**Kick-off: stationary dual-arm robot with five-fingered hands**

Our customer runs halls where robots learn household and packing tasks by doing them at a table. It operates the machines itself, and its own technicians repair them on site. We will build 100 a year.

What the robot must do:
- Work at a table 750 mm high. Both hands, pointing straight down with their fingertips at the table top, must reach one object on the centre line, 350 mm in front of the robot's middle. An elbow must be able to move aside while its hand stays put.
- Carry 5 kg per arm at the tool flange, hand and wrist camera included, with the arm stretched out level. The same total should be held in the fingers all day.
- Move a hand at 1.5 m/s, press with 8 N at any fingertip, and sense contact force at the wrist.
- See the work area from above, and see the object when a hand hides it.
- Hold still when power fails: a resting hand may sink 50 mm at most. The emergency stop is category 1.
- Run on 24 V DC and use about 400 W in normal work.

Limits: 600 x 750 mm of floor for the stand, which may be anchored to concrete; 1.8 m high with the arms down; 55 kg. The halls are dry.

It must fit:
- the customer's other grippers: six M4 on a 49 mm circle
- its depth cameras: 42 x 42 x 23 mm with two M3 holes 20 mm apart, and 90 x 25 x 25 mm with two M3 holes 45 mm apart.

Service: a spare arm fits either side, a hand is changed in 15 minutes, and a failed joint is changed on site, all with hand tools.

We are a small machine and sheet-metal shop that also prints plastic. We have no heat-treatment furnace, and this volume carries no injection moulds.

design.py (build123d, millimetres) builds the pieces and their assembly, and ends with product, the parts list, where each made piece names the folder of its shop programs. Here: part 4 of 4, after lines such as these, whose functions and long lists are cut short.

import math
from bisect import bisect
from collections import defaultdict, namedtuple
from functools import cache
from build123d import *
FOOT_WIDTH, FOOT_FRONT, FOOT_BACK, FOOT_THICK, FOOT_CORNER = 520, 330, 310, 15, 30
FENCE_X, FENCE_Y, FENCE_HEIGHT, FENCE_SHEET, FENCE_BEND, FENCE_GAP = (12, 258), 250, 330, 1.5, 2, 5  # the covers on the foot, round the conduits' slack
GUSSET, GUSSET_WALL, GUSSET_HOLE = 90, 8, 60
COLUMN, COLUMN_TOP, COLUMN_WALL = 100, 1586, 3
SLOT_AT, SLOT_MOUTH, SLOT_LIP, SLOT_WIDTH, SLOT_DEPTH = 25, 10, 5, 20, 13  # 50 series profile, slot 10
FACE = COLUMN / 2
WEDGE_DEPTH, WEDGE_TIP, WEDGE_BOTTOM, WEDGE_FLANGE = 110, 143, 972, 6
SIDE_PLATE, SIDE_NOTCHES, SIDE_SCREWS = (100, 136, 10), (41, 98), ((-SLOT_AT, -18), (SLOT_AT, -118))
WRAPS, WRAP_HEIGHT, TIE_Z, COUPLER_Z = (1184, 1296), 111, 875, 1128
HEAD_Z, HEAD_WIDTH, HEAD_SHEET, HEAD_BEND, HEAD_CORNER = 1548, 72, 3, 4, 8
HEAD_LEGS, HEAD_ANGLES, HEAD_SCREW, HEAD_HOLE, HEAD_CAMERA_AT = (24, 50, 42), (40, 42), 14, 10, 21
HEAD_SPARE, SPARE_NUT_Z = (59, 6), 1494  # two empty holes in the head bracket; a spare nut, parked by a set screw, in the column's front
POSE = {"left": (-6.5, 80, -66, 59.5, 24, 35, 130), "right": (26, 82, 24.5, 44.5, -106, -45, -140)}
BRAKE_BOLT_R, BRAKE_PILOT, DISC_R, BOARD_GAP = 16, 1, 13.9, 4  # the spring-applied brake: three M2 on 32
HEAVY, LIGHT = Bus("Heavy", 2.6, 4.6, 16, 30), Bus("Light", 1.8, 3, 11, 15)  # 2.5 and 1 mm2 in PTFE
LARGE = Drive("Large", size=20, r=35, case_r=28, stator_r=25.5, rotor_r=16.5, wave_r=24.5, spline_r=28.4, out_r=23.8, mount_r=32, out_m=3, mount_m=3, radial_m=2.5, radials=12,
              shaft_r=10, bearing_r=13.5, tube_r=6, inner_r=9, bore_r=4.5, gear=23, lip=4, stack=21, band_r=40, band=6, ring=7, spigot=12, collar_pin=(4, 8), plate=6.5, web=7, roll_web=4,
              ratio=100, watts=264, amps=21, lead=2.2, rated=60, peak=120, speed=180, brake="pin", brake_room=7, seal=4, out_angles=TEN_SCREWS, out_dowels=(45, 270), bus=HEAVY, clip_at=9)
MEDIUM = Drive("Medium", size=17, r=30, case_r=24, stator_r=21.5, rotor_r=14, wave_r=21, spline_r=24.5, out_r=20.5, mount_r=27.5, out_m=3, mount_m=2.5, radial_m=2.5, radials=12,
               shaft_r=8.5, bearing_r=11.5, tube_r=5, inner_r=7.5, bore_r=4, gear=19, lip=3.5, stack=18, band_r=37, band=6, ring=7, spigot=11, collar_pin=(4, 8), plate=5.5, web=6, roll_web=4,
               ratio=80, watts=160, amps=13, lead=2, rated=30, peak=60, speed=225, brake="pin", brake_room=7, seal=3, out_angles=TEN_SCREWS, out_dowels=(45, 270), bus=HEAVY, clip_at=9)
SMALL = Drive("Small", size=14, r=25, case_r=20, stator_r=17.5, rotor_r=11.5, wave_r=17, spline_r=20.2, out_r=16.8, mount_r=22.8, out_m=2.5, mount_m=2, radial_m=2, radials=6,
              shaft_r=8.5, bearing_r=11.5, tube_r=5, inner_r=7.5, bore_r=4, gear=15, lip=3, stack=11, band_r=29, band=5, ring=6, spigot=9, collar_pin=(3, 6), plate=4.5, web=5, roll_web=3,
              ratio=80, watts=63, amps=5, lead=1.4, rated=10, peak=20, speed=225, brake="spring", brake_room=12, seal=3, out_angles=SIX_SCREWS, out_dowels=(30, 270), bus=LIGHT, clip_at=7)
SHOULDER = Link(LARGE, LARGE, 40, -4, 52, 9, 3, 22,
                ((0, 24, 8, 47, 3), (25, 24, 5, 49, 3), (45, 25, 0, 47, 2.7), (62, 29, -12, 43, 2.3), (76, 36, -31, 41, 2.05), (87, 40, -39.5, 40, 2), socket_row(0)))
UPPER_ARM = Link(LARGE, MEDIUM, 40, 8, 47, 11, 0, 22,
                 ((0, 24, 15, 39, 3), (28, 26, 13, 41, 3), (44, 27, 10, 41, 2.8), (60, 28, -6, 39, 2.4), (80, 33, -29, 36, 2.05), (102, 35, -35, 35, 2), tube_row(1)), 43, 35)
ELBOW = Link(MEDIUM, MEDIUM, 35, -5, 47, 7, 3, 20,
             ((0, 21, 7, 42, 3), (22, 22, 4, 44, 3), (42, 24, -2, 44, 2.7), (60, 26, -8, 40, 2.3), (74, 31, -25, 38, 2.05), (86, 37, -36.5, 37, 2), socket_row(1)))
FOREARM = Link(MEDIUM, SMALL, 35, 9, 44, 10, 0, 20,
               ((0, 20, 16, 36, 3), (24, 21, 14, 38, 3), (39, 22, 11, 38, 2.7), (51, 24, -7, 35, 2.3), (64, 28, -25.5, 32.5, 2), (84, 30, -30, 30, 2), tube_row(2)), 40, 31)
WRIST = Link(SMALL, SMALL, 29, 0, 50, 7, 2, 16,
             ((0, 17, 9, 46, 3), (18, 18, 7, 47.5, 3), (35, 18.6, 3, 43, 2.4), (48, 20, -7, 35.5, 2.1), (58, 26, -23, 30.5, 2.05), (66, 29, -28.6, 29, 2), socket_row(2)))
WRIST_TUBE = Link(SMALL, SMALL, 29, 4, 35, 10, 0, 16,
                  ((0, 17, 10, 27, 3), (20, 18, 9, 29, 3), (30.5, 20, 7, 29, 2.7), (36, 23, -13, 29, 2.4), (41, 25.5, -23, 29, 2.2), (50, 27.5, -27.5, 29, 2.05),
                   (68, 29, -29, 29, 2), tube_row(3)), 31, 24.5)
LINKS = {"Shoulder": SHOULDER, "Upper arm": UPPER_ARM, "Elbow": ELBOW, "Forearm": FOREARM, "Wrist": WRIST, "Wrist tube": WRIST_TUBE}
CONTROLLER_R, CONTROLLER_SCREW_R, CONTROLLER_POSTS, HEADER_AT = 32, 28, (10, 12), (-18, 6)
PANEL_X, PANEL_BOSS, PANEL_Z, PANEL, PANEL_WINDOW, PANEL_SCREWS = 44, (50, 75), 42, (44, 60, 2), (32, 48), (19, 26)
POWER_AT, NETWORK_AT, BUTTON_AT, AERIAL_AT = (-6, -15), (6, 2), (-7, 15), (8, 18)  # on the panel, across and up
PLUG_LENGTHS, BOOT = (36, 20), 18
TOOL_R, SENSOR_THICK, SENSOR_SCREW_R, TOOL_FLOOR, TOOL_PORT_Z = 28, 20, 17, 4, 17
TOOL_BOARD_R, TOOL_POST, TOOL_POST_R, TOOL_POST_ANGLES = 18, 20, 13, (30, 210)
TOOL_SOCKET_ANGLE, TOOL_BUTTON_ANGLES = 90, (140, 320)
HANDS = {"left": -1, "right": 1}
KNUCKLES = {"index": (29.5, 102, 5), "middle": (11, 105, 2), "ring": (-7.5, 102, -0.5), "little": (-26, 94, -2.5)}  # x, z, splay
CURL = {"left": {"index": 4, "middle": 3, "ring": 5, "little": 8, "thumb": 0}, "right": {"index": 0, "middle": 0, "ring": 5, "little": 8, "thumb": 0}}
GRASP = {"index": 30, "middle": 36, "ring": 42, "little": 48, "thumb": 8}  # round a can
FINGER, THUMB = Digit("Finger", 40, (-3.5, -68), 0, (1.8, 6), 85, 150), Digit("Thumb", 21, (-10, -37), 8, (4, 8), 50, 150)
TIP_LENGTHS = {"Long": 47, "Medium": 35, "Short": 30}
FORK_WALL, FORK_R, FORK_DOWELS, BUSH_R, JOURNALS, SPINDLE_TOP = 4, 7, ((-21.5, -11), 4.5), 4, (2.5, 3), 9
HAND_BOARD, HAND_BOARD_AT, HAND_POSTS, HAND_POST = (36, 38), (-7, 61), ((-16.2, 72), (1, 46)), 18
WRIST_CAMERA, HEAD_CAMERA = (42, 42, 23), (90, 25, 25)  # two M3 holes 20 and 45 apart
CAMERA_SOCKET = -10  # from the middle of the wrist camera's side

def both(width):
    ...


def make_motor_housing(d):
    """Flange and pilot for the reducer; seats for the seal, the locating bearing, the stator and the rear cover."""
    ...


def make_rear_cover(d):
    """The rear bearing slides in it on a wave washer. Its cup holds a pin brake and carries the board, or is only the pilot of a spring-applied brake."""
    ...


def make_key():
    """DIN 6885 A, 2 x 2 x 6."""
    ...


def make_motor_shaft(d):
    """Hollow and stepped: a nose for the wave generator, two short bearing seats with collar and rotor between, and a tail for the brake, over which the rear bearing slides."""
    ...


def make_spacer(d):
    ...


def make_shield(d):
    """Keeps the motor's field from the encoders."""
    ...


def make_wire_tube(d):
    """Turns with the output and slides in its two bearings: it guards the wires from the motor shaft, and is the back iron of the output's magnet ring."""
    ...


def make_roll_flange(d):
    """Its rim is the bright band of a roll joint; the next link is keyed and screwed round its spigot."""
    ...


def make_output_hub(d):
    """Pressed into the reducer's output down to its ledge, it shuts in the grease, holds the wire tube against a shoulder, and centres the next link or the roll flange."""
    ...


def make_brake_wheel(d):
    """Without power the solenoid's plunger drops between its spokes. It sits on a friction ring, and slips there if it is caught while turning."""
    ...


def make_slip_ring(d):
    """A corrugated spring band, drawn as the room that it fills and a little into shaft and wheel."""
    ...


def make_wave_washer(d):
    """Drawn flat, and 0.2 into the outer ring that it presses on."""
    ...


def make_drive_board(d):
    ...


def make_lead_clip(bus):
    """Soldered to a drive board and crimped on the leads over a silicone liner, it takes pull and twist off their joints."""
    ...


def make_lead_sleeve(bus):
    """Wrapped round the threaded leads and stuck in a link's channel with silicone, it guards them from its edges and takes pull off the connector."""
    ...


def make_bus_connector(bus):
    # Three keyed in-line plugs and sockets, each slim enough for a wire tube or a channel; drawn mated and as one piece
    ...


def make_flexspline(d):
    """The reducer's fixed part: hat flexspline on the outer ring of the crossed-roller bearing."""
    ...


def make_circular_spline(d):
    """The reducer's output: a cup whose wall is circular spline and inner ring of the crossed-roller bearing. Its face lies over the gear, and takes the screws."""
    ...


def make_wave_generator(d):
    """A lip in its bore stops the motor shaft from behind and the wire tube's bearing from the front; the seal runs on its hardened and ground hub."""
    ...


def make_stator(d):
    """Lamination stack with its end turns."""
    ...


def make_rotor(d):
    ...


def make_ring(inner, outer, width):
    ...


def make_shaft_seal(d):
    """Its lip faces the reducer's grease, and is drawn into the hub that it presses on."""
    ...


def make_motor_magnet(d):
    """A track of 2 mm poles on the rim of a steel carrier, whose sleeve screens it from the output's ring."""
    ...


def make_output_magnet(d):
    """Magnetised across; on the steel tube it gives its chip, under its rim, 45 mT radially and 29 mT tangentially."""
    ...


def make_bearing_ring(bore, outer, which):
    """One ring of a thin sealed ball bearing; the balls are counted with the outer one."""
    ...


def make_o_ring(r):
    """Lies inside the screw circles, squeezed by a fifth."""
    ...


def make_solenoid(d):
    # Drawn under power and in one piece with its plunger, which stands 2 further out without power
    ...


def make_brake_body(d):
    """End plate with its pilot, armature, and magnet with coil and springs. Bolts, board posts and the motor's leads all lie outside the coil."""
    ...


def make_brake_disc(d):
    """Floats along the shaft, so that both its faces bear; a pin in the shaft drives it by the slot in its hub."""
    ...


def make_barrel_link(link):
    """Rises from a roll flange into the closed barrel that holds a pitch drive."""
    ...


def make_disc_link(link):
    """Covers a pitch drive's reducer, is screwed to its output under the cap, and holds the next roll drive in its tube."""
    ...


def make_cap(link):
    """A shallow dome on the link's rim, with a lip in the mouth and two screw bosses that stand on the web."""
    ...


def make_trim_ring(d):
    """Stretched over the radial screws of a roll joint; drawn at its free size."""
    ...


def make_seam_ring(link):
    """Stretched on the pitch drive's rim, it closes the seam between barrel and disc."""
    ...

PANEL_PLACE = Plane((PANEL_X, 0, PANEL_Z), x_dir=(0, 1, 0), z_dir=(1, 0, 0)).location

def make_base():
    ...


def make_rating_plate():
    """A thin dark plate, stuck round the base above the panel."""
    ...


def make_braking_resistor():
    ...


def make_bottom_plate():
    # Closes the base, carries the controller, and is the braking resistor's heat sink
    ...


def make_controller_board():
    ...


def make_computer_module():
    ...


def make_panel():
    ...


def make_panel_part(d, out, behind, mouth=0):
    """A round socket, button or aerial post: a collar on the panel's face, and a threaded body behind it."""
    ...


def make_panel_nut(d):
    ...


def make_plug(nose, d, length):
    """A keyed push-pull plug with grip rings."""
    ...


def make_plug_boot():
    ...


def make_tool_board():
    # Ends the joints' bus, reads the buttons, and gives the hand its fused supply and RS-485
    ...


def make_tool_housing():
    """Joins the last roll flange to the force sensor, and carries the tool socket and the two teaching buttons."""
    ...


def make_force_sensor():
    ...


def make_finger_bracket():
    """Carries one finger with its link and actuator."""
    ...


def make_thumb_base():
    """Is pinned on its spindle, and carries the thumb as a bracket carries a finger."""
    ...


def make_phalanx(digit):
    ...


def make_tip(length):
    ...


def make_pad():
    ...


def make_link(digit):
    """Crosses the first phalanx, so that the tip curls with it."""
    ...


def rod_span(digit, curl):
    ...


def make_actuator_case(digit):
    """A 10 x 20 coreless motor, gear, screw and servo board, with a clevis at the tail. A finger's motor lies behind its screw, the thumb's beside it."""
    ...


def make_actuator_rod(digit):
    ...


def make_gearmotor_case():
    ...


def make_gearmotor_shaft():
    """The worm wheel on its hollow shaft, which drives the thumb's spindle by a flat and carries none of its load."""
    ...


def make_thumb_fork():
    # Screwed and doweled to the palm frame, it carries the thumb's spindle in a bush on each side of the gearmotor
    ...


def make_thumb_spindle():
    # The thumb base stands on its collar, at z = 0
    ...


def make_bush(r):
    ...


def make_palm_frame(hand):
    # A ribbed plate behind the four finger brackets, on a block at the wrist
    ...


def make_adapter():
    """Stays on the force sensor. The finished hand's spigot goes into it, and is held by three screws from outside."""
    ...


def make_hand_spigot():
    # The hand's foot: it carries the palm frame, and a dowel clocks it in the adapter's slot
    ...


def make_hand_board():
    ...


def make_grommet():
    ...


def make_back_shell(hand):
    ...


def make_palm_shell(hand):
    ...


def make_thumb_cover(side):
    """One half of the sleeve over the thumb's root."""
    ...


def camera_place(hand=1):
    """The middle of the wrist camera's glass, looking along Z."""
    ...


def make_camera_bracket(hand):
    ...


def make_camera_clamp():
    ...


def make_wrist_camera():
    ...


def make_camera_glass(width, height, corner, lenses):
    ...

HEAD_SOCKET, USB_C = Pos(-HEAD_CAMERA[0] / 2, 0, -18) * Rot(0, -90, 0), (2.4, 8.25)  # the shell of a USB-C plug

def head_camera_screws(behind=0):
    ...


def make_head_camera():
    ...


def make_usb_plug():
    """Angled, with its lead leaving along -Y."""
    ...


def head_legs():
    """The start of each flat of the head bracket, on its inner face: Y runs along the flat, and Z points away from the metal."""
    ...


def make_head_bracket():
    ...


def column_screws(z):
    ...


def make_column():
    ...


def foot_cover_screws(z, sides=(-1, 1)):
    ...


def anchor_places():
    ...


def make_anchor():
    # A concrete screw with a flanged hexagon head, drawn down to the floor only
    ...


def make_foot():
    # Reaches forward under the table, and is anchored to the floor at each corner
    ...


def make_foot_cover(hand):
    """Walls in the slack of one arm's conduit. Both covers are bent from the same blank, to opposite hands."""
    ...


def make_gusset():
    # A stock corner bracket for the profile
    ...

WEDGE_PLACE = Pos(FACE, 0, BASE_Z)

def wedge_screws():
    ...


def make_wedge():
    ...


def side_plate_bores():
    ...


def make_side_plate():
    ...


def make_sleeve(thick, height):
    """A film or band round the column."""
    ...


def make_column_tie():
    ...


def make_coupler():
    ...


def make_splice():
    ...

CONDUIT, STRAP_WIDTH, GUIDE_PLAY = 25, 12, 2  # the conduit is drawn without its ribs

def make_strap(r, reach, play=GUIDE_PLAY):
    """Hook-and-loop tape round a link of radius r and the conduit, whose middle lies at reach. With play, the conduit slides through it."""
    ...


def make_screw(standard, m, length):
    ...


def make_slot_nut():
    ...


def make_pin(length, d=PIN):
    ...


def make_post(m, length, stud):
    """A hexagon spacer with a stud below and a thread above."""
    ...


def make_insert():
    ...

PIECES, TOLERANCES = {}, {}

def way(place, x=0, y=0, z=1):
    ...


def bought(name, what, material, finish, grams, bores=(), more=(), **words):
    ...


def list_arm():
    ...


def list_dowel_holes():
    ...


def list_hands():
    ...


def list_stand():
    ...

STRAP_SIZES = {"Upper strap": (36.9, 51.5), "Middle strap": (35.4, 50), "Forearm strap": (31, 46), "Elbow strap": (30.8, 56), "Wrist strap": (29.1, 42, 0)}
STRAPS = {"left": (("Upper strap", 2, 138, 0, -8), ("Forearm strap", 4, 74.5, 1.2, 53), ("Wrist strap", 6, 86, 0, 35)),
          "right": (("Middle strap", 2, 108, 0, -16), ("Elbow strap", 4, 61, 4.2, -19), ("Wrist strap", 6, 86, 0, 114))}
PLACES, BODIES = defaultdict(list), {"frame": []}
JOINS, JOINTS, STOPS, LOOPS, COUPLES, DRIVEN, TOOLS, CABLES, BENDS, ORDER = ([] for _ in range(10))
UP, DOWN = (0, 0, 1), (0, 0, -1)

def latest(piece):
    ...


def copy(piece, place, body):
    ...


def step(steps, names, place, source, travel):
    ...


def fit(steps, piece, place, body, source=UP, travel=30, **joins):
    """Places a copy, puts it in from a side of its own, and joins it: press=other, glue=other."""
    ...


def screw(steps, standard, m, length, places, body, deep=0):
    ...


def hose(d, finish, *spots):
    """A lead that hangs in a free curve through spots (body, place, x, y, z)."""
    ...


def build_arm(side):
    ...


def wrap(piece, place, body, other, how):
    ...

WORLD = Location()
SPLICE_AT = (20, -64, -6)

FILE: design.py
# Each pair of its leads: y and z on the splice, then angle, radius and z round the wrist, to the hand's lead and to the tool plug
SPLICE_LEADS = ((((10, 0), (18, 0)), ((215, 40, -12), (170, 38, -12), (125, 38, -12), (TOOL_SOCKET_ANGLE + 2, TOOL_R + 8.5, -12))),
                (((-10, 0), (-16, -1), (-21, -8), (-15, -16)), ((260, 46, -28), (215, 40, -31), (170, 40, -34), (125, 39, -34), (TOOL_SOCKET_ANGLE + 6, TOOL_R + 9, -34.5))))
CONDUIT_RESERVE = ((150, FOOT_BACK, 28), (175, 210, 28), (220, 70, 30), (225, -90, 38), (205, -185, 85), (170, -175, 190), (160, -60, 330))  # a slack bight on the foot
CONDUIT_RUNS = {"left": ((148, 35, 540), (140, 50, 760), (153, 40, 883), (175, 32, 982), (210, 22, 1049), (267, 8, 1099)),
                "right": ((-135, 75, 460), (-70, 95, 600), (-50, 70, 760), (-61, 70, 863), (-93, 78, 953), (-156, 68, 1071), (-235, 22, 1128))}
CONDUIT_SLACK = {"left": ([(40, 39, -46)], [(42, 20, -53)]), "right": ([(52, -20, -70)], [(25, 58, -82), (-34, 59, -6)])}
# The camera's lead: degrees round the wrist, radius and z
WRIST_BIGHTS = {"left": ((0, 53, -49), (16, 80, -46), (31, 101, -46), (47, 99, -46), (60, 72, -46), (86, 45, -46), (132, 41, -45)),
                "right": ((32, 45, -49), (66, 45, -46), (92, 57, -46), (101, 92, -46), (112, 106, -46), (123, 92, -46), (131, 58, -46), (154, 43, -45))}
WRIST_TURN = ((190, 41, -44), (230, 41, -42), (270, 41, -37), (305, 41, -22))
CAMERA_LEAD = ((-56, -28, -30), (-40, -44, -20), (-20, -42, -14), (CAMERA_SOCKET, -28, -12), (CAMERA_SOCKET, -21, -12))
BASE_LEADS = {"left": (((219, -8, 940), (200, 0, 885), (173, 14, 838), (120, 20, 740), (100, 40, 300), (120, 160, 36), (120, FOOT_BACK, 22)),
                       ((197, 8, 976), (184, 12, 920), (150, 14, 850), (90, 20, 760), (80, 40, 300), (105, 160, 36), (105, FOOT_BACK, 22))),
              "right": (((-220, 8, 942), (-193, 20, 859), (-102, 40, 750), (-80, 50, 600), (-80, 60, 300), (-100, 160, 36), (-100, FOOT_BACK, 22)),
                        ((-214, -6, 965), (-225, -6, 889), (-204, 10, 805), (-130, 25, 735), (-100, 40, 300), (-120, 160, 36), (-120, FOOT_BACK, 22)))}


def dress_arm(side, frames, bodies):
    """The conduit with its straps, the camera's lead out of it, and the base's two leads."""
    # Only the wrist strap grips the conduit. It slides through the other two, and J1 to J6 draw what they need from its bight on the foot
    hand = HANDS[side]
    spots = [("frame", WORLD, *p) for p in (*((-hand * x, y, z) for x, y, z in CONDUIT_RESERVE), *CONDUIT_RUNS[side])]
    for (piece, k, z, offset, angle), slack in zip(STRAPS[side], (*CONDUIT_SLACK[side], None)):
        place, link = frames[k] * Pos(0, -offset, z) * Rot(0, 0, angle), list(LINKS)[k - 1]
        wrap(piece, place, bodies[k], latest(link), "tie")
        if link == "Forearm":  # the folding elbow presses the soft loop and the conduit aside; the loop is drawn stiff
            BENDS.extend([latest(piece), latest(other)] for other in ("Elbow", "Medium trim ring", "Medium roll flange"))
        spots += [(bodies[k], place, STRAP_SIZES[piece][1], 0, 0)] + ([(bodies[k + 1], frames[k + 1], *p) for p in slack] if slack else [(bodies[k], place, STRAP_SIZES[piece][1], 0, 10)])
    hose(CONDUIT, "black plastic", *spots)
    reach, eye = STRAP_SIZES["Wrist strap"][1], frames[7] * camera_place(hand)
    turn = [(bodies[7], frames[7] * Rot(0, 0, -90 - hand * angle), r, 0, z) for angle, r, z in WRIST_BIGHTS[side] + WRIST_TURN]
    # A loose turn of the lead, in a black sleeve, winds up and unwinds through J7's whole range
    hose(4.5, "black rubber", spots[-1], (bodies[6], place, reach + 2, -2 * hand, 17), *turn)
    hose(4.5, "#5a2a78 rubber", turn[-1], *((bodies[7], eye, hand * x, y, z) for x, y, z in CAMERA_LEAD))
    if side == "right":  # a lever splice in this hand's supply pair turns with the hand
        splice = frames[7] * Pos(*SPLICE_AT) * Rot(-20, 35, 50)
        fit(ORDER, "Splice", splice, bodies[7], UP, 10)
        for x, colour in ((-7.5, "red"), (7.5, "black")):
            for out, run in SPLICE_LEADS:
                hose(2, f"{colour} rubber", *((bodies[7], splice, x, y, z) for y, z in out), *((bodies[7], frames[7] * Rot(0, 0, a), r, 0, z + x / 6) for a, r, z in run))
    for spot, length, d, run in zip((POWER_AT, NETWORK_AT), PLUG_LENGTHS, (8, 5.5), BASE_LEADS[side]):
        plug = frames[0] * PANEL_PLACE * Pos(*spot, PANEL[2] + 4 + length)
        hose(d, "black rubber", ("frame", plug, 0, 0, 0), *(("frame", plug, 0, 0, z) for z in ((BOOT - 4, BOOT) if spot == POWER_AT else (6,))), *(("frame", WORLD, *p) for p in run))
    fit(ORDER, f"{side.title()} foot cover", Pos(0, 0, FOOT_THICK), "frame")  # its notch comes down over conduit and leads
    screw(ORDER, "ISO7380", 6, 14, foot_cover_screws(FOOT_THICK + FENCE_SHEET, (-hand,)), "frame")


def slot_screws(standard, length, places, grip):
    """Screws into nuts that were slid down the column's slots."""
    screw(ORDER, standard, 6, length, places, "frame")
    for place in places:
        out = Vector(way(place))
        NUTS.append(Plane(place.position - out * (grip + SLOT_LIP), x_dir=Vector(UP).cross(out), z_dir=out).location)


NUTS = []


def build_stand():
    fit(ORDER, "Foot", WORLD, "frame")
    column = fit(ORDER, "Column", Pos(0, 0, FOOT_THICK), "frame")
    screw(ORDER, "ISO10642", 10, 35, column_screws(0.3), "frame")
    step(ORDER, [copy("Floor anchor", place, "frame") for place in anchor_places()], WORLD, UP, 30)
    start = len(ORDER)
    for turn in (WORLD, Rot(0, 0, 180)):
        gusset, wedge, plate = turn * Pos(0, -FACE, FOOT_THICK), turn * WEDGE_PLACE, turn * Pos(FACE, 0, COLUMN_TOP) * Plane.YZ.location
        fit(ORDER, "Gusset", gusset, "frame")
        screw(ORDER, "ISO4762", 6, 20, [gusset * Pos(x, -GUSSET_HOLE, GUSSET_WALL) for x in both(2 * SLOT_AT)], "frame")
        slot_screws("ISO4762", 20, [gusset * Pos(x, -GUSSET_WALL, GUSSET_HOLE) * Rot(90, 0, 0) for x in both(2 * SLOT_AT)], GUSSET_WALL)
        fit(ORDER, "Wedge", wedge, "frame", (1, 0, 0))
        slot_screws("ISO4762", 16, [wedge * p for p in wedge_screws()], WEDGE_FLANGE)
        fit(ORDER, "Side plate", plate, "frame")
        slot_screws("ISO10642", 20, [plate * b.place for b in side_plate_bores()], SIDE_PLATE[2])
    head = Pos(0, -FACE - HEAD_SHEET, HEAD_Z) * Rot(90, 0, 0)
    eye = head * head_legs()[2] * Pos(0, HEAD_CAMERA_AT, HEAD_CAMERA[2])
    fit(ORDER, "Head bracket", head, "frame")
    slot_screws("ISO7380", 14, [head * Pos(x, HEAD_SCREW) for x in both(2 * SLOT_AT)], HEAD_SHEET)
    step(ORDER, [copy(piece, eye, "frame") for piece in ("Head camera", "Head camera glass")], eye, (0, 1, 0), 45)
    screw(ORDER, "ISO7380", 3, 6, [eye * p for p in head_camera_screws(HEAD_SHEET)], "frame")
    socket = eye * HEAD_SOCKET
    fit(ORDER, "USB plug", socket, "frame", UP, 10, press=latest("Head camera"))
    NUTS.append(Pos(-SLOT_AT, SLOT_LIP - FACE, SPARE_NUT_Z) * Rot(90, 0, 0))
    ORDER[start:start] = [{"put": [copy("Slot nut", p, "frame")], "from": UP, "travel": round(COLUMN_TOP + 15 - p.position.Z)} for p in sorted(NUTS, key=lambda p: p.position.Z)]
    screw(ORDER, "ISO4026", 6, 10, [NUTS[-1] * Pos(0, 0, 10 + SLOT_LIP - SLOT_DEPTH)], "frame")
    for z in WRAPS:
        wrap("Wrap", Pos(0, 0, z), "frame", column, "glue")
    wrap("Cable tie", Pos(0, 0, TIE_Z), "frame", column, "tie")
    coupler = Pos(-FACE - 11, -40, COUPLER_Z)
    fit(ORDER, "Coupler", coupler, "frame", (-1, 0, 0), 10, glue=column)
    hose(5, "black rubber", ("frame", socket, 0, -14, 5), ("frame", socket, 0, -20, 5), ("frame", WORLD, -55, -56, 1490),
         ("frame", WORLD, -55, -52, 1320), ("frame", coupler, 0, 0, 90), ("frame", coupler, 0, 0, 76))
    hose(6, "black rubber", ("frame", coupler, 0, 0, 0), ("frame", coupler, 0, 0, -8), *(("frame", WORLD, *p) for p in ((-58, 10, 1084), (-56, 60, 1044), (-30, 60, 900), (-22, 60, 700), (-16, 60, 500), (-14, 64, 300), (-8, 100, 140), (0, 170, 40), (0, FOOT_BACK, 22))))


def closing(side, curls):
    """The actuators' strokes that bring a hand's knuckles to these angles."""
    return {f"{side} {name}": round(rod_span(digit, CURL[side][name]) - rod_span(digit, curls[name]), 2)
            for name, digit in (*((finger, FINGER) for finger in KNUCKLES), ("thumb", THUMB))}


def reaching(left, right):
    return {f"{side} J{k + 1}": angle for side, angles in (("left", left), ("right", right)) for k, angle in enumerate(angles)}


def copies(name, piece):
    return [Compound.cast(piece.wrapped.Moved(place.wrapped)) for place in PLACES[name]]


def lay_out():
    bought("Key", "parallel key DIN 6885 A 2 x 2 x 6", "steel", "steel", 0.2)
    list_stand()
    list_arm()
    list_hands()
    list_dowel_holes()
    build_stand()
    for side in POSE:
        build_arm(side)


if __name__ == "__main__":
    lay_out()
    assembly = Compound(children=[
        *copies("Foot", make_foot()),  # Foot
        *copies("Column", make_column()),  # Column
        *copies("Sunk screw M10x35", make_screw("ISO10642", 10, 35)),  # Sunk screw M10x35
        *copies("Floor anchor", make_anchor()),  # Floor anchor
        *copies("Gusset", make_gusset()),  # Gusset
        *copies("Cap screw M6x20", make_screw("ISO4762", 6, 20)),  # Cap screw M6x20
        *copies("Wedge", make_wedge()),  # Wedge
        *copies("Cap screw M6x16", make_screw("ISO4762", 6, 16)),  # Cap screw M6x16
        *copies("Side plate", make_side_plate()),  # Side plate
        *copies("Sunk screw M6x20", make_screw("ISO10642", 6, 20)),  # Sunk screw M6x20
        *copies("Head bracket", make_head_bracket()),  # Head bracket
        *copies("Button screw M6x14", make_screw("ISO7380", 6, 14)),  # Button screw M6x14
        *copies("Head camera", make_head_camera()),  # Head camera
        *copies("Head camera glass", make_camera_glass(HEAD_CAMERA[0] - 4, HEAD_CAMERA[1] - 4, 10, ((-32, 0), (-17, 0), (4, 0), (33, 0)))),  # Head camera glass
        *copies("Button screw M3x6", make_screw("ISO7380", 3, 6)),  # Button screw M3x6
        *copies("USB plug", make_usb_plug()),  # USB plug
        *copies("Slot nut", make_slot_nut()),  # Slot nut
        *copies("Set screw M6x10", make_screw("ISO4026", 6, 10)),  # Set screw M6x10
        *copies("Wrap", make_sleeve(0.3, WRAP_HEIGHT)),  # Wrap
        *copies("Cable tie", make_column_tie()),  # Cable tie
        *copies("Coupler", make_coupler()),  # Coupler
        *copies("Base", make_base()),  # Base
        *copies("Rating plate", make_rating_plate()),  # Rating plate
        *copies("Dowel 5x16", make_pin(16, 5)),  # Dowel 5x16
        *copies("Panel", make_panel()),  # Panel
        *copies("Power socket", make_panel_part(14, 4, 10, 10)),  # Power socket
        *copies("Panel nut 14", make_panel_nut(14)),  # Panel nut 14
        *copies("Network socket", make_panel_part(12, 4, 10, 8)),  # Network socket
        *copies("Panel nut 12", make_panel_nut(12)),  # Panel nut 12
        *copies("Power button", make_panel_part(8, 3, 10)),  # Power button
        *copies("Panel nut 8", make_panel_nut(8)),  # Panel nut 8
        *copies("Aerial post", make_panel_part(6, 7, 10)),  # Aerial post
        *copies("Panel nut 6", make_panel_nut(6)),  # Panel nut 6
        *copies("Button screw M2.5x6", make_screw("ISO7380", 2.5, 6)),  # Button screw M2.5x6
        *copies("Bottom plate", make_bottom_plate()),  # Bottom plate
        *copies("Post 10", make_post(2.5, CONTROLLER_POSTS[0], 3)),  # Post 10
        *copies("Braking resistor", make_braking_resistor()),  # Braking resistor
        *copies("Cap screw M3x8", make_screw("ISO4762", 3, 8)),  # Cap screw M3x8
        *copies("Controller board", make_controller_board()),  # Controller board
        *copies("Post 12", make_post(2.5, CONTROLLER_POSTS[1], 5)),  # Post 12
        *copies("Computer module", make_computer_module()),  # Computer module
        *copies("Cap screw M2.5x5", make_screw("ISO4762", 2.5, 5)),  # Cap screw M2.5x5
        *copies("Sunk screw M2.5x8", make_screw("ISO10642", 2.5, 8)),  # Sunk screw M2.5x8
        *copies("Cap screw M5x20", make_screw("ISO4762", 5, 20)),  # Cap screw M5x20
        *copies("Power plug", make_plug(10, 13, PLUG_LENGTHS[0])),  # Power plug
        *copies("Plug boot", make_plug_boot()),  # Plug boot
        *copies("Network plug", make_plug(8, 13, PLUG_LENGTHS[1])),  # Network plug
        *copies("Large motor housing", make_motor_housing(LARGE)),  # Large motor housing
        *copies("Bearing 6704 inner", make_bearing_ring(LARGE.shaft_r, LARGE.bearing_r, "inner")),  # Bearing 6704 inner
        *copies("Bearing 6704 outer", make_bearing_ring(LARGE.shaft_r, LARGE.bearing_r, "outer")),  # Bearing 6704 outer
        *copies("Large stator", make_stator(LARGE)),  # Large stator
        *copies("Large motor shaft", make_motor_shaft(LARGE)),  # Large motor shaft
        *copies("Key", make_key()),  # Key
        *copies("Large rotor", make_rotor(LARGE)),  # Large rotor
        *copies("Spacer 20", make_spacer(LARGE)),  # Spacer 20
        *copies("Shaft seal 20", make_shaft_seal(LARGE)),  # Shaft seal 20
        *copies("Large rear cover", make_rear_cover(LARGE)),  # Large rear cover
        *copies("Wave washer 27", make_wave_washer(LARGE)),  # Wave washer 27
        *copies("Large shield", make_shield(LARGE)),  # Large shield
        *copies("Sunk screw M2x5", make_screw("ISO10642", 2, 5)),  # Sunk screw M2x5
        *copies("Large O-ring", make_o_ring(LARGE.groove_r)),  # Large O-ring
        *copies("Large hub O-ring", make_o_ring(LARGE.ledge_r)),  # Large hub O-ring
        *copies("Dowel 3x8", make_pin(8, 3)),  # Dowel 3x8
        *copies("Dowel 3x14", make_pin(14, 3)),  # Dowel 3x14
        *copies("Dowel 4x8", make_pin(8, 4)),  # Dowel 4x8
        *copies("Large flexspline", make_flexspline(LARGE)),  # Large flexspline
        *copies("Large circular spline", make_circular_spline(LARGE)),  # Large circular spline
        *copies("Large wave generator", make_wave_generator(LARGE)),  # Large wave generator
        *copies("Cap screw M3x12", make_screw("ISO4762", 3, 12)),  # Cap screw M3x12
        *copies("Bearing 6701 inner", make_bearing_ring(LARGE.tube_r, LARGE.inner_r, "inner")),  # Bearing 6701 inner
        *copies("Bearing 6701 outer", make_bearing_ring(LARGE.tube_r, LARGE.inner_r, "outer")),  # Bearing 6701 outer
        *copies("Large roll flange", make_roll_flange(LARGE)),  # Large roll flange
        *copies("Large wire tube", make_wire_tube(LARGE)),  # Large wire tube
        *copies("Sunk screw M3x8", make_screw("ISO10642", 3, 8)),  # Sunk screw M3x8
        *copies("Brake solenoid", make_solenoid(LARGE)),  # Brake solenoid
        *copies("Large brake wheel", make_brake_wheel(LARGE)),  # Large brake wheel
        *copies("Large slip ring", make_slip_ring(LARGE)),  # Large slip ring
        *copies("Encoder ring 20", make_motor_magnet(LARGE)),  # Encoder ring 20
        *copies("Encoder ring 12", make_output_magnet(LARGE)),  # Encoder ring 12
        *copies("Large drive board", make_drive_board(LARGE)),  # Large drive board
        *copies("Lead clip", make_lead_clip(LIGHT)),  # Lead clip
        *copies("Heavy lead clip", make_lead_clip(HEAVY)),  # Heavy lead clip
        *copies("Heavy bus connector", make_bus_connector(HEAVY)),  # Heavy bus connector
        *copies("Light bus connector", make_bus_connector(LIGHT)),  # Light bus connector
        *copies("Cap screw M2x6", make_screw("ISO4762", 2, 6)),  # Cap screw M2x6
        *copies("Shoulder", make_barrel_link(SHOULDER)),  # Shoulder
        *copies("Large trim ring", make_trim_ring(LARGE)),  # Large trim ring
        *copies("Large output hub", make_output_hub(LARGE)),  # Large output hub
        *copies("Cap screw M3x20", make_screw("ISO4762", 3, 20)),  # Cap screw M3x20
        *copies("Large seam ring", make_seam_ring(UPPER_ARM)),  # Large seam ring
        *copies("Upper arm", make_disc_link(UPPER_ARM)),  # Upper arm
        *copies("Sunk screw M3x12", make_screw("ISO10642", 3, 12)),  # Sunk screw M3x12
        *copies("Lead sleeve", make_lead_sleeve(LIGHT)),  # Lead sleeve
        *copies("Heavy lead sleeve", make_lead_sleeve(HEAVY)),  # Heavy lead sleeve
        *copies("Large cap", make_cap(UPPER_ARM)),  # Large cap
        *copies("Sunk screw M2x8", make_screw("ISO10642", 2, 8)),  # Sunk screw M2x8
        *copies("Medium motor housing", make_motor_housing(MEDIUM)),  # Medium motor housing
        *copies("Bearing 6703 inner", make_bearing_ring(MEDIUM.shaft_r, MEDIUM.bearing_r, "inner")),  # Bearing 6703 inner
        *copies("Bearing 6703 outer", make_bearing_ring(MEDIUM.shaft_r, MEDIUM.bearing_r, "outer")),  # Bearing 6703 outer
        *copies("Medium stator", make_stator(MEDIUM)),  # Medium stator
        *copies("Medium motor shaft", make_motor_shaft(MEDIUM)),  # Medium motor shaft
        *copies("Medium rotor", make_rotor(MEDIUM)),  # Medium rotor
        *copies("Spacer 17", make_spacer(MEDIUM)),  # Spacer 17
        *copies("Shaft seal 17", make_shaft_seal(MEDIUM)),  # Shaft seal 17
        *copies("Medium rear cover", make_rear_cover(MEDIUM)),  # Medium rear cover
        *copies("Wave washer 23", make_wave_washer(MEDIUM)),  # Wave washer 23
        *copies("Medium shield", make_shield(MEDIUM)),  # Medium shield
        *copies("Medium O-ring", make_o_ring(MEDIUM.groove_r)),  # Medium O-ring
        *copies("Medium hub O-ring", make_o_ring(MEDIUM.ledge_r)),  # Medium hub O-ring
        *copies("Dowel 2.5x8", make_pin(8, 2.5)),  # Dowel 2.5x8
        *copies("Dowel 2.5x14", make_pin(14, 2.5)),  # Dowel 2.5x14
        *copies("Medium flexspline", make_flexspline(MEDIUM)),  # Medium flexspline
        *copies("Medium circular spline", make_circular_spline(MEDIUM)),  # Medium circular spline
        *copies("Medium wave generator", make_wave_generator(MEDIUM)),  # Medium wave generator
        *copies("Cap screw M2.5x12", make_screw("ISO4762", 2.5, 12)),  # Cap screw M2.5x12
        *copies("Bearing 6700 inner", make_bearing_ring(MEDIUM.tube_r, MEDIUM.inner_r, "inner")),  # Bearing 6700 inner
        *copies("Bearing 6700 outer", make_bearing_ring(MEDIUM.tube_r, MEDIUM.inner_r, "outer")),  # Bearing 6700 outer
        *copies("Medium roll flange", make_roll_flange(MEDIUM)),  # Medium roll flange
        *copies("Medium wire tube", make_wire_tube(MEDIUM)),  # Medium wire tube
        *copies("Medium brake wheel", make_brake_wheel(MEDIUM)),  # Medium brake wheel
        *copies("Medium slip ring", make_slip_ring(MEDIUM)),  # Medium slip ring
        *copies("Encoder ring 17", make_motor_magnet(MEDIUM)),  # Encoder ring 17
        *copies("Encoder ring 10", make_output_magnet(MEDIUM)),  # Encoder ring 10
        *copies("Medium drive board", make_drive_board(MEDIUM)),  # Medium drive board
        *copies("Sunk screw M2.5x10", make_screw("ISO10642", 2.5, 10)),  # Sunk screw M2.5x10
        *copies("Elbow", make_barrel_link(ELBOW)),  # Elbow
        *copies("Medium trim ring", make_trim_ring(MEDIUM)),  # Medium trim ring
        *copies("Medium output hub", make_output_hub(MEDIUM)),  # Medium output hub
        *copies("Cap screw M2.5x20", make_screw("ISO4762", 2.5, 20)),  # Cap screw M2.5x20

        *copies("Medium seam ring", make_seam_ring(FOREARM)),  # Medium seam ring
        *copies("Forearm", make_disc_link(FOREARM)),  # Forearm
        *copies("Sunk screw M3x10", make_screw("ISO10642", 3, 10)),  # Sunk screw M3x10
        *copies("Medium cap", make_cap(FOREARM)),  # Medium cap
        *copies("Small motor housing", make_motor_housing(SMALL)),  # Small motor housing
        *copies("Small stator", make_stator(SMALL)),  # Small stator
        *copies("Small motor shaft", make_motor_shaft(SMALL)),  # Small motor shaft
        *copies("Small rotor", make_rotor(SMALL)),  # Small rotor
        *copies("Small rear cover", make_rear_cover(SMALL)),  # Small rear cover
        *copies("Small shield", make_shield(SMALL)),  # Small shield
        *copies("Small O-ring", make_o_ring(SMALL.groove_r)),  # Small O-ring
        *copies("Small hub O-ring", make_o_ring(SMALL.ledge_r)),  # Small hub O-ring
        *copies("Dowel 2x4", make_pin(4, 2)),  # Dowel 2x4
        *copies("Dowel 2x6", make_pin(6, 2)),  # Dowel 2x6
        *copies("Dowel 2x8", make_pin(8, 2)),  # Dowel 2x8
        *copies("Dowel 2x14", make_pin(14, 2)),  # Dowel 2x14
        *copies("Dowel 3x6", make_pin(6, 3)),  # Dowel 3x6
        *copies("Small flexspline", make_flexspline(SMALL)),  # Small flexspline
        *copies("Small circular spline", make_circular_spline(SMALL)),  # Small circular spline
        *copies("Small wave generator", make_wave_generator(SMALL)),  # Small wave generator
        *copies("Cap screw M2x12", make_screw("ISO4762", 2, 12)),  # Cap screw M2x12
        *copies("Small roll flange", make_roll_flange(SMALL)),  # Small roll flange
        *copies("Small wire tube", make_wire_tube(SMALL)),  # Small wire tube
        *copies("Brake body", make_brake_body(SMALL)),  # Brake body
        *copies("Brake disc", make_brake_disc(SMALL)),  # Brake disc
        *copies("Post 4", make_post(2, BOARD_GAP, 3)),  # Post 4
        *copies("Cap screw M2x4", make_screw("ISO4762", 2, 4)),  # Cap screw M2x4
        *copies("Small drive board", make_drive_board(SMALL)),  # Small drive board
        *copies("Sunk screw M2x6", make_screw("ISO10642", 2, 6)),  # Sunk screw M2x6
        *copies("Wrist", make_barrel_link(WRIST)),  # Wrist
        *copies("Small trim ring", make_trim_ring(SMALL)),  # Small trim ring
        *copies("Small output hub", make_output_hub(SMALL)),  # Small output hub
        *copies("Cap screw M2x16", make_screw("ISO4762", 2, 16)),  # Cap screw M2x16
        *copies("Small seam ring", make_seam_ring(WRIST_TUBE)),  # Small seam ring
        *copies("Wrist tube", make_disc_link(WRIST_TUBE)),  # Wrist tube
        *copies("Small cap", make_cap(WRIST_TUBE)),  # Small cap
        *copies("Tool housing", make_tool_housing()),  # Tool housing
        *copies("Force sensor", make_force_sensor()),  # Force sensor
        *copies("Cap screw M4x10", make_screw("ISO4762", 4, 10)),  # Cap screw M4x10
        *copies("Tool socket", make_panel_part(8, 3, 7, 5)),  # Tool socket
        *copies("Tool plug", make_plug(5, 8, 10)),  # Tool plug
        *copies("Teach button", make_panel_part(8, 2.2, 7)),  # Teach button
        *copies("Post 20", make_post(2, TOOL_POST, 2.5)),  # Post 20
        *copies("Tool board", make_tool_board()),  # Tool board
        *copies("Cap screw M2x5", make_screw("ISO4762", 2, 5)),  # Cap screw M2x5
        *copies("Hand adapter", make_adapter()),  # Hand adapter
        *copies("Hand spigot", make_hand_spigot()),  # Hand spigot
        *copies("Sunk screw M4x16", make_screw("ISO10642", 4, 16)),  # Sunk screw M4x16
        *copies("Left palm frame", make_palm_frame(HANDS["left"])),  # Left palm frame
        *copies("Cap screw M4x12", make_screw("ISO4762", 4, 12)),  # Cap screw M4x12
        *copies("Finger bracket", make_finger_bracket()),  # Finger bracket
        *copies("Finger link", make_link(FINGER)),  # Finger link
        *copies("Pin 8", make_pin(8)),  # Pin 8
        *copies("Long fingertip", make_tip(TIP_LENGTHS["Long"])),  # Long fingertip
        *copies("Finger phalanx", make_phalanx(FINGER)),  # Finger phalanx
        *copies("Pin 14", make_pin(14)),  # Pin 14
        *copies("Finger actuator case", make_actuator_case(FINGER)),  # Finger actuator case
        *copies("Finger actuator rod", make_actuator_rod(FINGER)),  # Finger actuator rod
        *copies("Pin 12", make_pin(12)),  # Pin 12
        *copies("Finger pad", make_pad()),  # Finger pad
        *copies("Sunk screw M2.5x6", make_screw("ISO10642", 2.5, 6)),  # Sunk screw M2.5x6
        *copies("Medium fingertip", make_tip(TIP_LENGTHS["Medium"])),  # Medium fingertip
        *copies("Gearmotor case", make_gearmotor_case()),  # Gearmotor case
        *copies("Gearmotor shaft", make_gearmotor_shaft()),  # Gearmotor shaft
        *copies("Thumb fork", make_thumb_fork()),  # Thumb fork
        *copies("Bush 5", make_bush(JOURNALS[0])),  # Bush 5
        *copies("Bush 6", make_bush(JOURNALS[1])),  # Bush 6
        *copies("Thumb spindle", make_thumb_spindle()),  # Thumb spindle
        *copies("Washer", make_ring(1.6, 3.5, 0.5)),  # Washer
        *copies("Post 18", make_post(2, HAND_POST, 4)),  # Post 18
        *copies("Hand board", make_hand_board()),  # Hand board
        *copies("Left back shell", make_back_shell(HANDS["left"])),  # Left back shell
        *copies("Grommet", make_grommet()),  # Grommet
        *copies("Left palm shell", make_palm_shell(HANDS["left"])),  # Left palm shell
        *copies("Sunk screw M2x16", make_screw("ISO10642", 2, 16)),  # Sunk screw M2x16
        *copies("Thumb base", make_thumb_base()),  # Thumb base
        *copies("Thumb link", make_link(THUMB)),  # Thumb link
        *copies("Short fingertip", make_tip(TIP_LENGTHS["Short"])),  # Short fingertip
        *copies("Thumb phalanx", make_phalanx(THUMB)),  # Thumb phalanx
        *copies("Thumb actuator case", make_actuator_case(THUMB)),  # Thumb actuator case
        *copies("Thumb actuator rod", make_actuator_rod(THUMB)),  # Thumb actuator rod
        *copies("Left thumb cover", make_thumb_cover(HANDS["left"])),  # Left thumb cover
        *copies("Right thumb cover", make_thumb_cover(HANDS["right"])),  # Right thumb cover
        *copies("Pin 10", make_pin(10)),  # Pin 10
        *copies("Left camera bracket", make_camera_bracket(HANDS["left"])),  # Left camera bracket
        *copies("Insert", make_insert()),  # Insert
        *copies("Wrist camera", make_wrist_camera()),  # Wrist camera
        *copies("Wrist camera glass", make_camera_glass(38, 38, 3, ((0, -9), (0, 9)))),  # Wrist camera glass
        *copies("Button screw M3x8", make_screw("ISO7380", 3, 8)),  # Button screw M3x8
        *copies("Camera clamp", make_camera_clamp()),  # Camera clamp
        *copies("Upper strap", make_strap(*STRAP_SIZES["Upper strap"])),  # Upper strap
        *copies("Forearm strap", make_strap(*STRAP_SIZES["Forearm strap"])),  # Forearm strap
        *copies("Wrist strap", make_strap(*STRAP_SIZES["Wrist strap"])),  # Wrist strap
        *copies("Right palm frame", make_palm_frame(HANDS["right"])),  # Right palm frame
        *copies("Right back shell", make_back_shell(HANDS["right"])),  # Right back shell
        *copies("Right palm shell", make_palm_shell(HANDS["right"])),  # Right palm shell
        *copies("Right camera bracket", make_camera_bracket(HANDS["right"])),  # Right camera bracket
        *copies("Middle strap", make_strap(*STRAP_SIZES["Middle strap"])),  # Middle strap
        *copies("Elbow strap", make_strap(*STRAP_SIZES["Elbow strap"])),  # Elbow strap
        *copies("Splice", make_splice()),  # Splice
        *copies("Left foot cover", make_foot_cover(HANDS["left"])),  # Left foot cover
        *copies("Right foot cover", make_foot_cover(HANDS["right"])),  # Right foot cover
    ])

    product = {
        "name": "Two-arm manipulation robot with five-finger hands",
        "yearly": 100,
        "pieces": PIECES,
        "tolerances": TOLERANCES,
        "bodies": BODIES,
        "joins": JOINS,  # the screws of arms and hands also get thread locker, which is not listed
        "joints": JOINTS,
        "stops": STOPS,
        "loops": LOOPS,
        "couples": COUPLES,
        "bends": BENDS,
        "drives": DRIVEN,
        "tools": TOOLS,
        # Rails. 24 V for each arm, 8 A in use; its controller holds the sum of the drives to 1000 W, 42 A, for 2 s at most. It comes from the supply in
        # the cabinet through two contactors, the power plug and a slow 25 A fuse on the controller board. Up to J4 the bus is 2.5 mm2 with 30 A
        # contacts (60 A for moments); beyond, where 15 A at most flow, 1 mm2. 5 V 2 A on the controller board, for the computer module. 3.3 V on every
        # board. Two rails of 8 V 3 A on each hand board, each for three servos (2.6 and 2.1 A at rated force), from the tool socket's 24 V, fused 2 A.
        # 5 V 0.9 A for each camera, from the cabinet's computer over USB.
        # Braking energy: a comparator on the controller board switches the 2.2 ohm braking resistor across the bus 2 V above the supply and off 1 V
        # above it, below the supply's overvoltage trip. The controller sets that level from the voltage that it reads whenever the arm rests, 20 to 30 V.
        # On 24 V it takes 310 W, against 94 W when J2 lowers the rated load at full speed; the bottom plate leads the heat into the base.
        # Stop, category 1: the button's safety relay opens the stop loop, two more cores of the power lead to an optocoupler on the controller board;
        # the motors brake to rest, the brakes close, and the relay opens the contactors after 0.5 s. If the supply fails in motion, the brake wheels
        # of J1 to J4 slip on their friction rings. J7's turn is counted in the controller's FRAM, and its brake holds it while the power is off.
        # Each arm motor: three phase leads to the bridge on its own drive board. Each brake: a two-core lead to that board's brake switch.
        # Both encoders of a joint are chips on that board. From each board red, black and CAN leads run through the wire tube to the connector on the
        # next board's inlet lead; the last is the tool board, into which force sensor, tool socket and teaching buttons plug. Each hand drive has its
        # own servo electronics, and a four-core lead with a plug for the hand board. The conduit carries the wrist camera's lead.
        # The plugs on the boards' sockets are not drawn, and a pair of cores is drawn as one
        "cables": CABLES,
        "order": ORDER,
        "stands": False,
        "mounted": ["Foot-1", *(f"Floor anchor-{k + 1}" for k in range(len(anchor_places())))],
        "show": [
            {"move": reaching((-22, 6, 10, 14, -20, -18, 25), (20, 4, 14, 22, 20, 18, -25)), "seconds": 1.5},
            {"move": {**closing("left", GRASP), **closing("right", GRASP), "left thumb swing": -28, "right thumb swing": -28}, "seconds": 0.8},
            {"move": reaching((-38, -28, 6, 26, -40, -35, -30), (30, -28, 34, 40, 45, 35, 35)), "seconds": 1.5},
            {"move": {**closing("left", CURL["left"]), **closing("right", CURL["right"]), "left thumb swing": 60, "right thumb swing": 60}, "seconds": 0.8},
            {"move": {**reaching([0] * 7, [0] * 7), "left thumb swing": 0, "right thumb swing": 0}, "seconds": 1.6},
        ],
        "spec": {"volts": 24, "watts": 400, "grams": 51100},  # two arms of 7.9 kg and two hands of 0.55 kg; the stand's mass is an estimate
    }
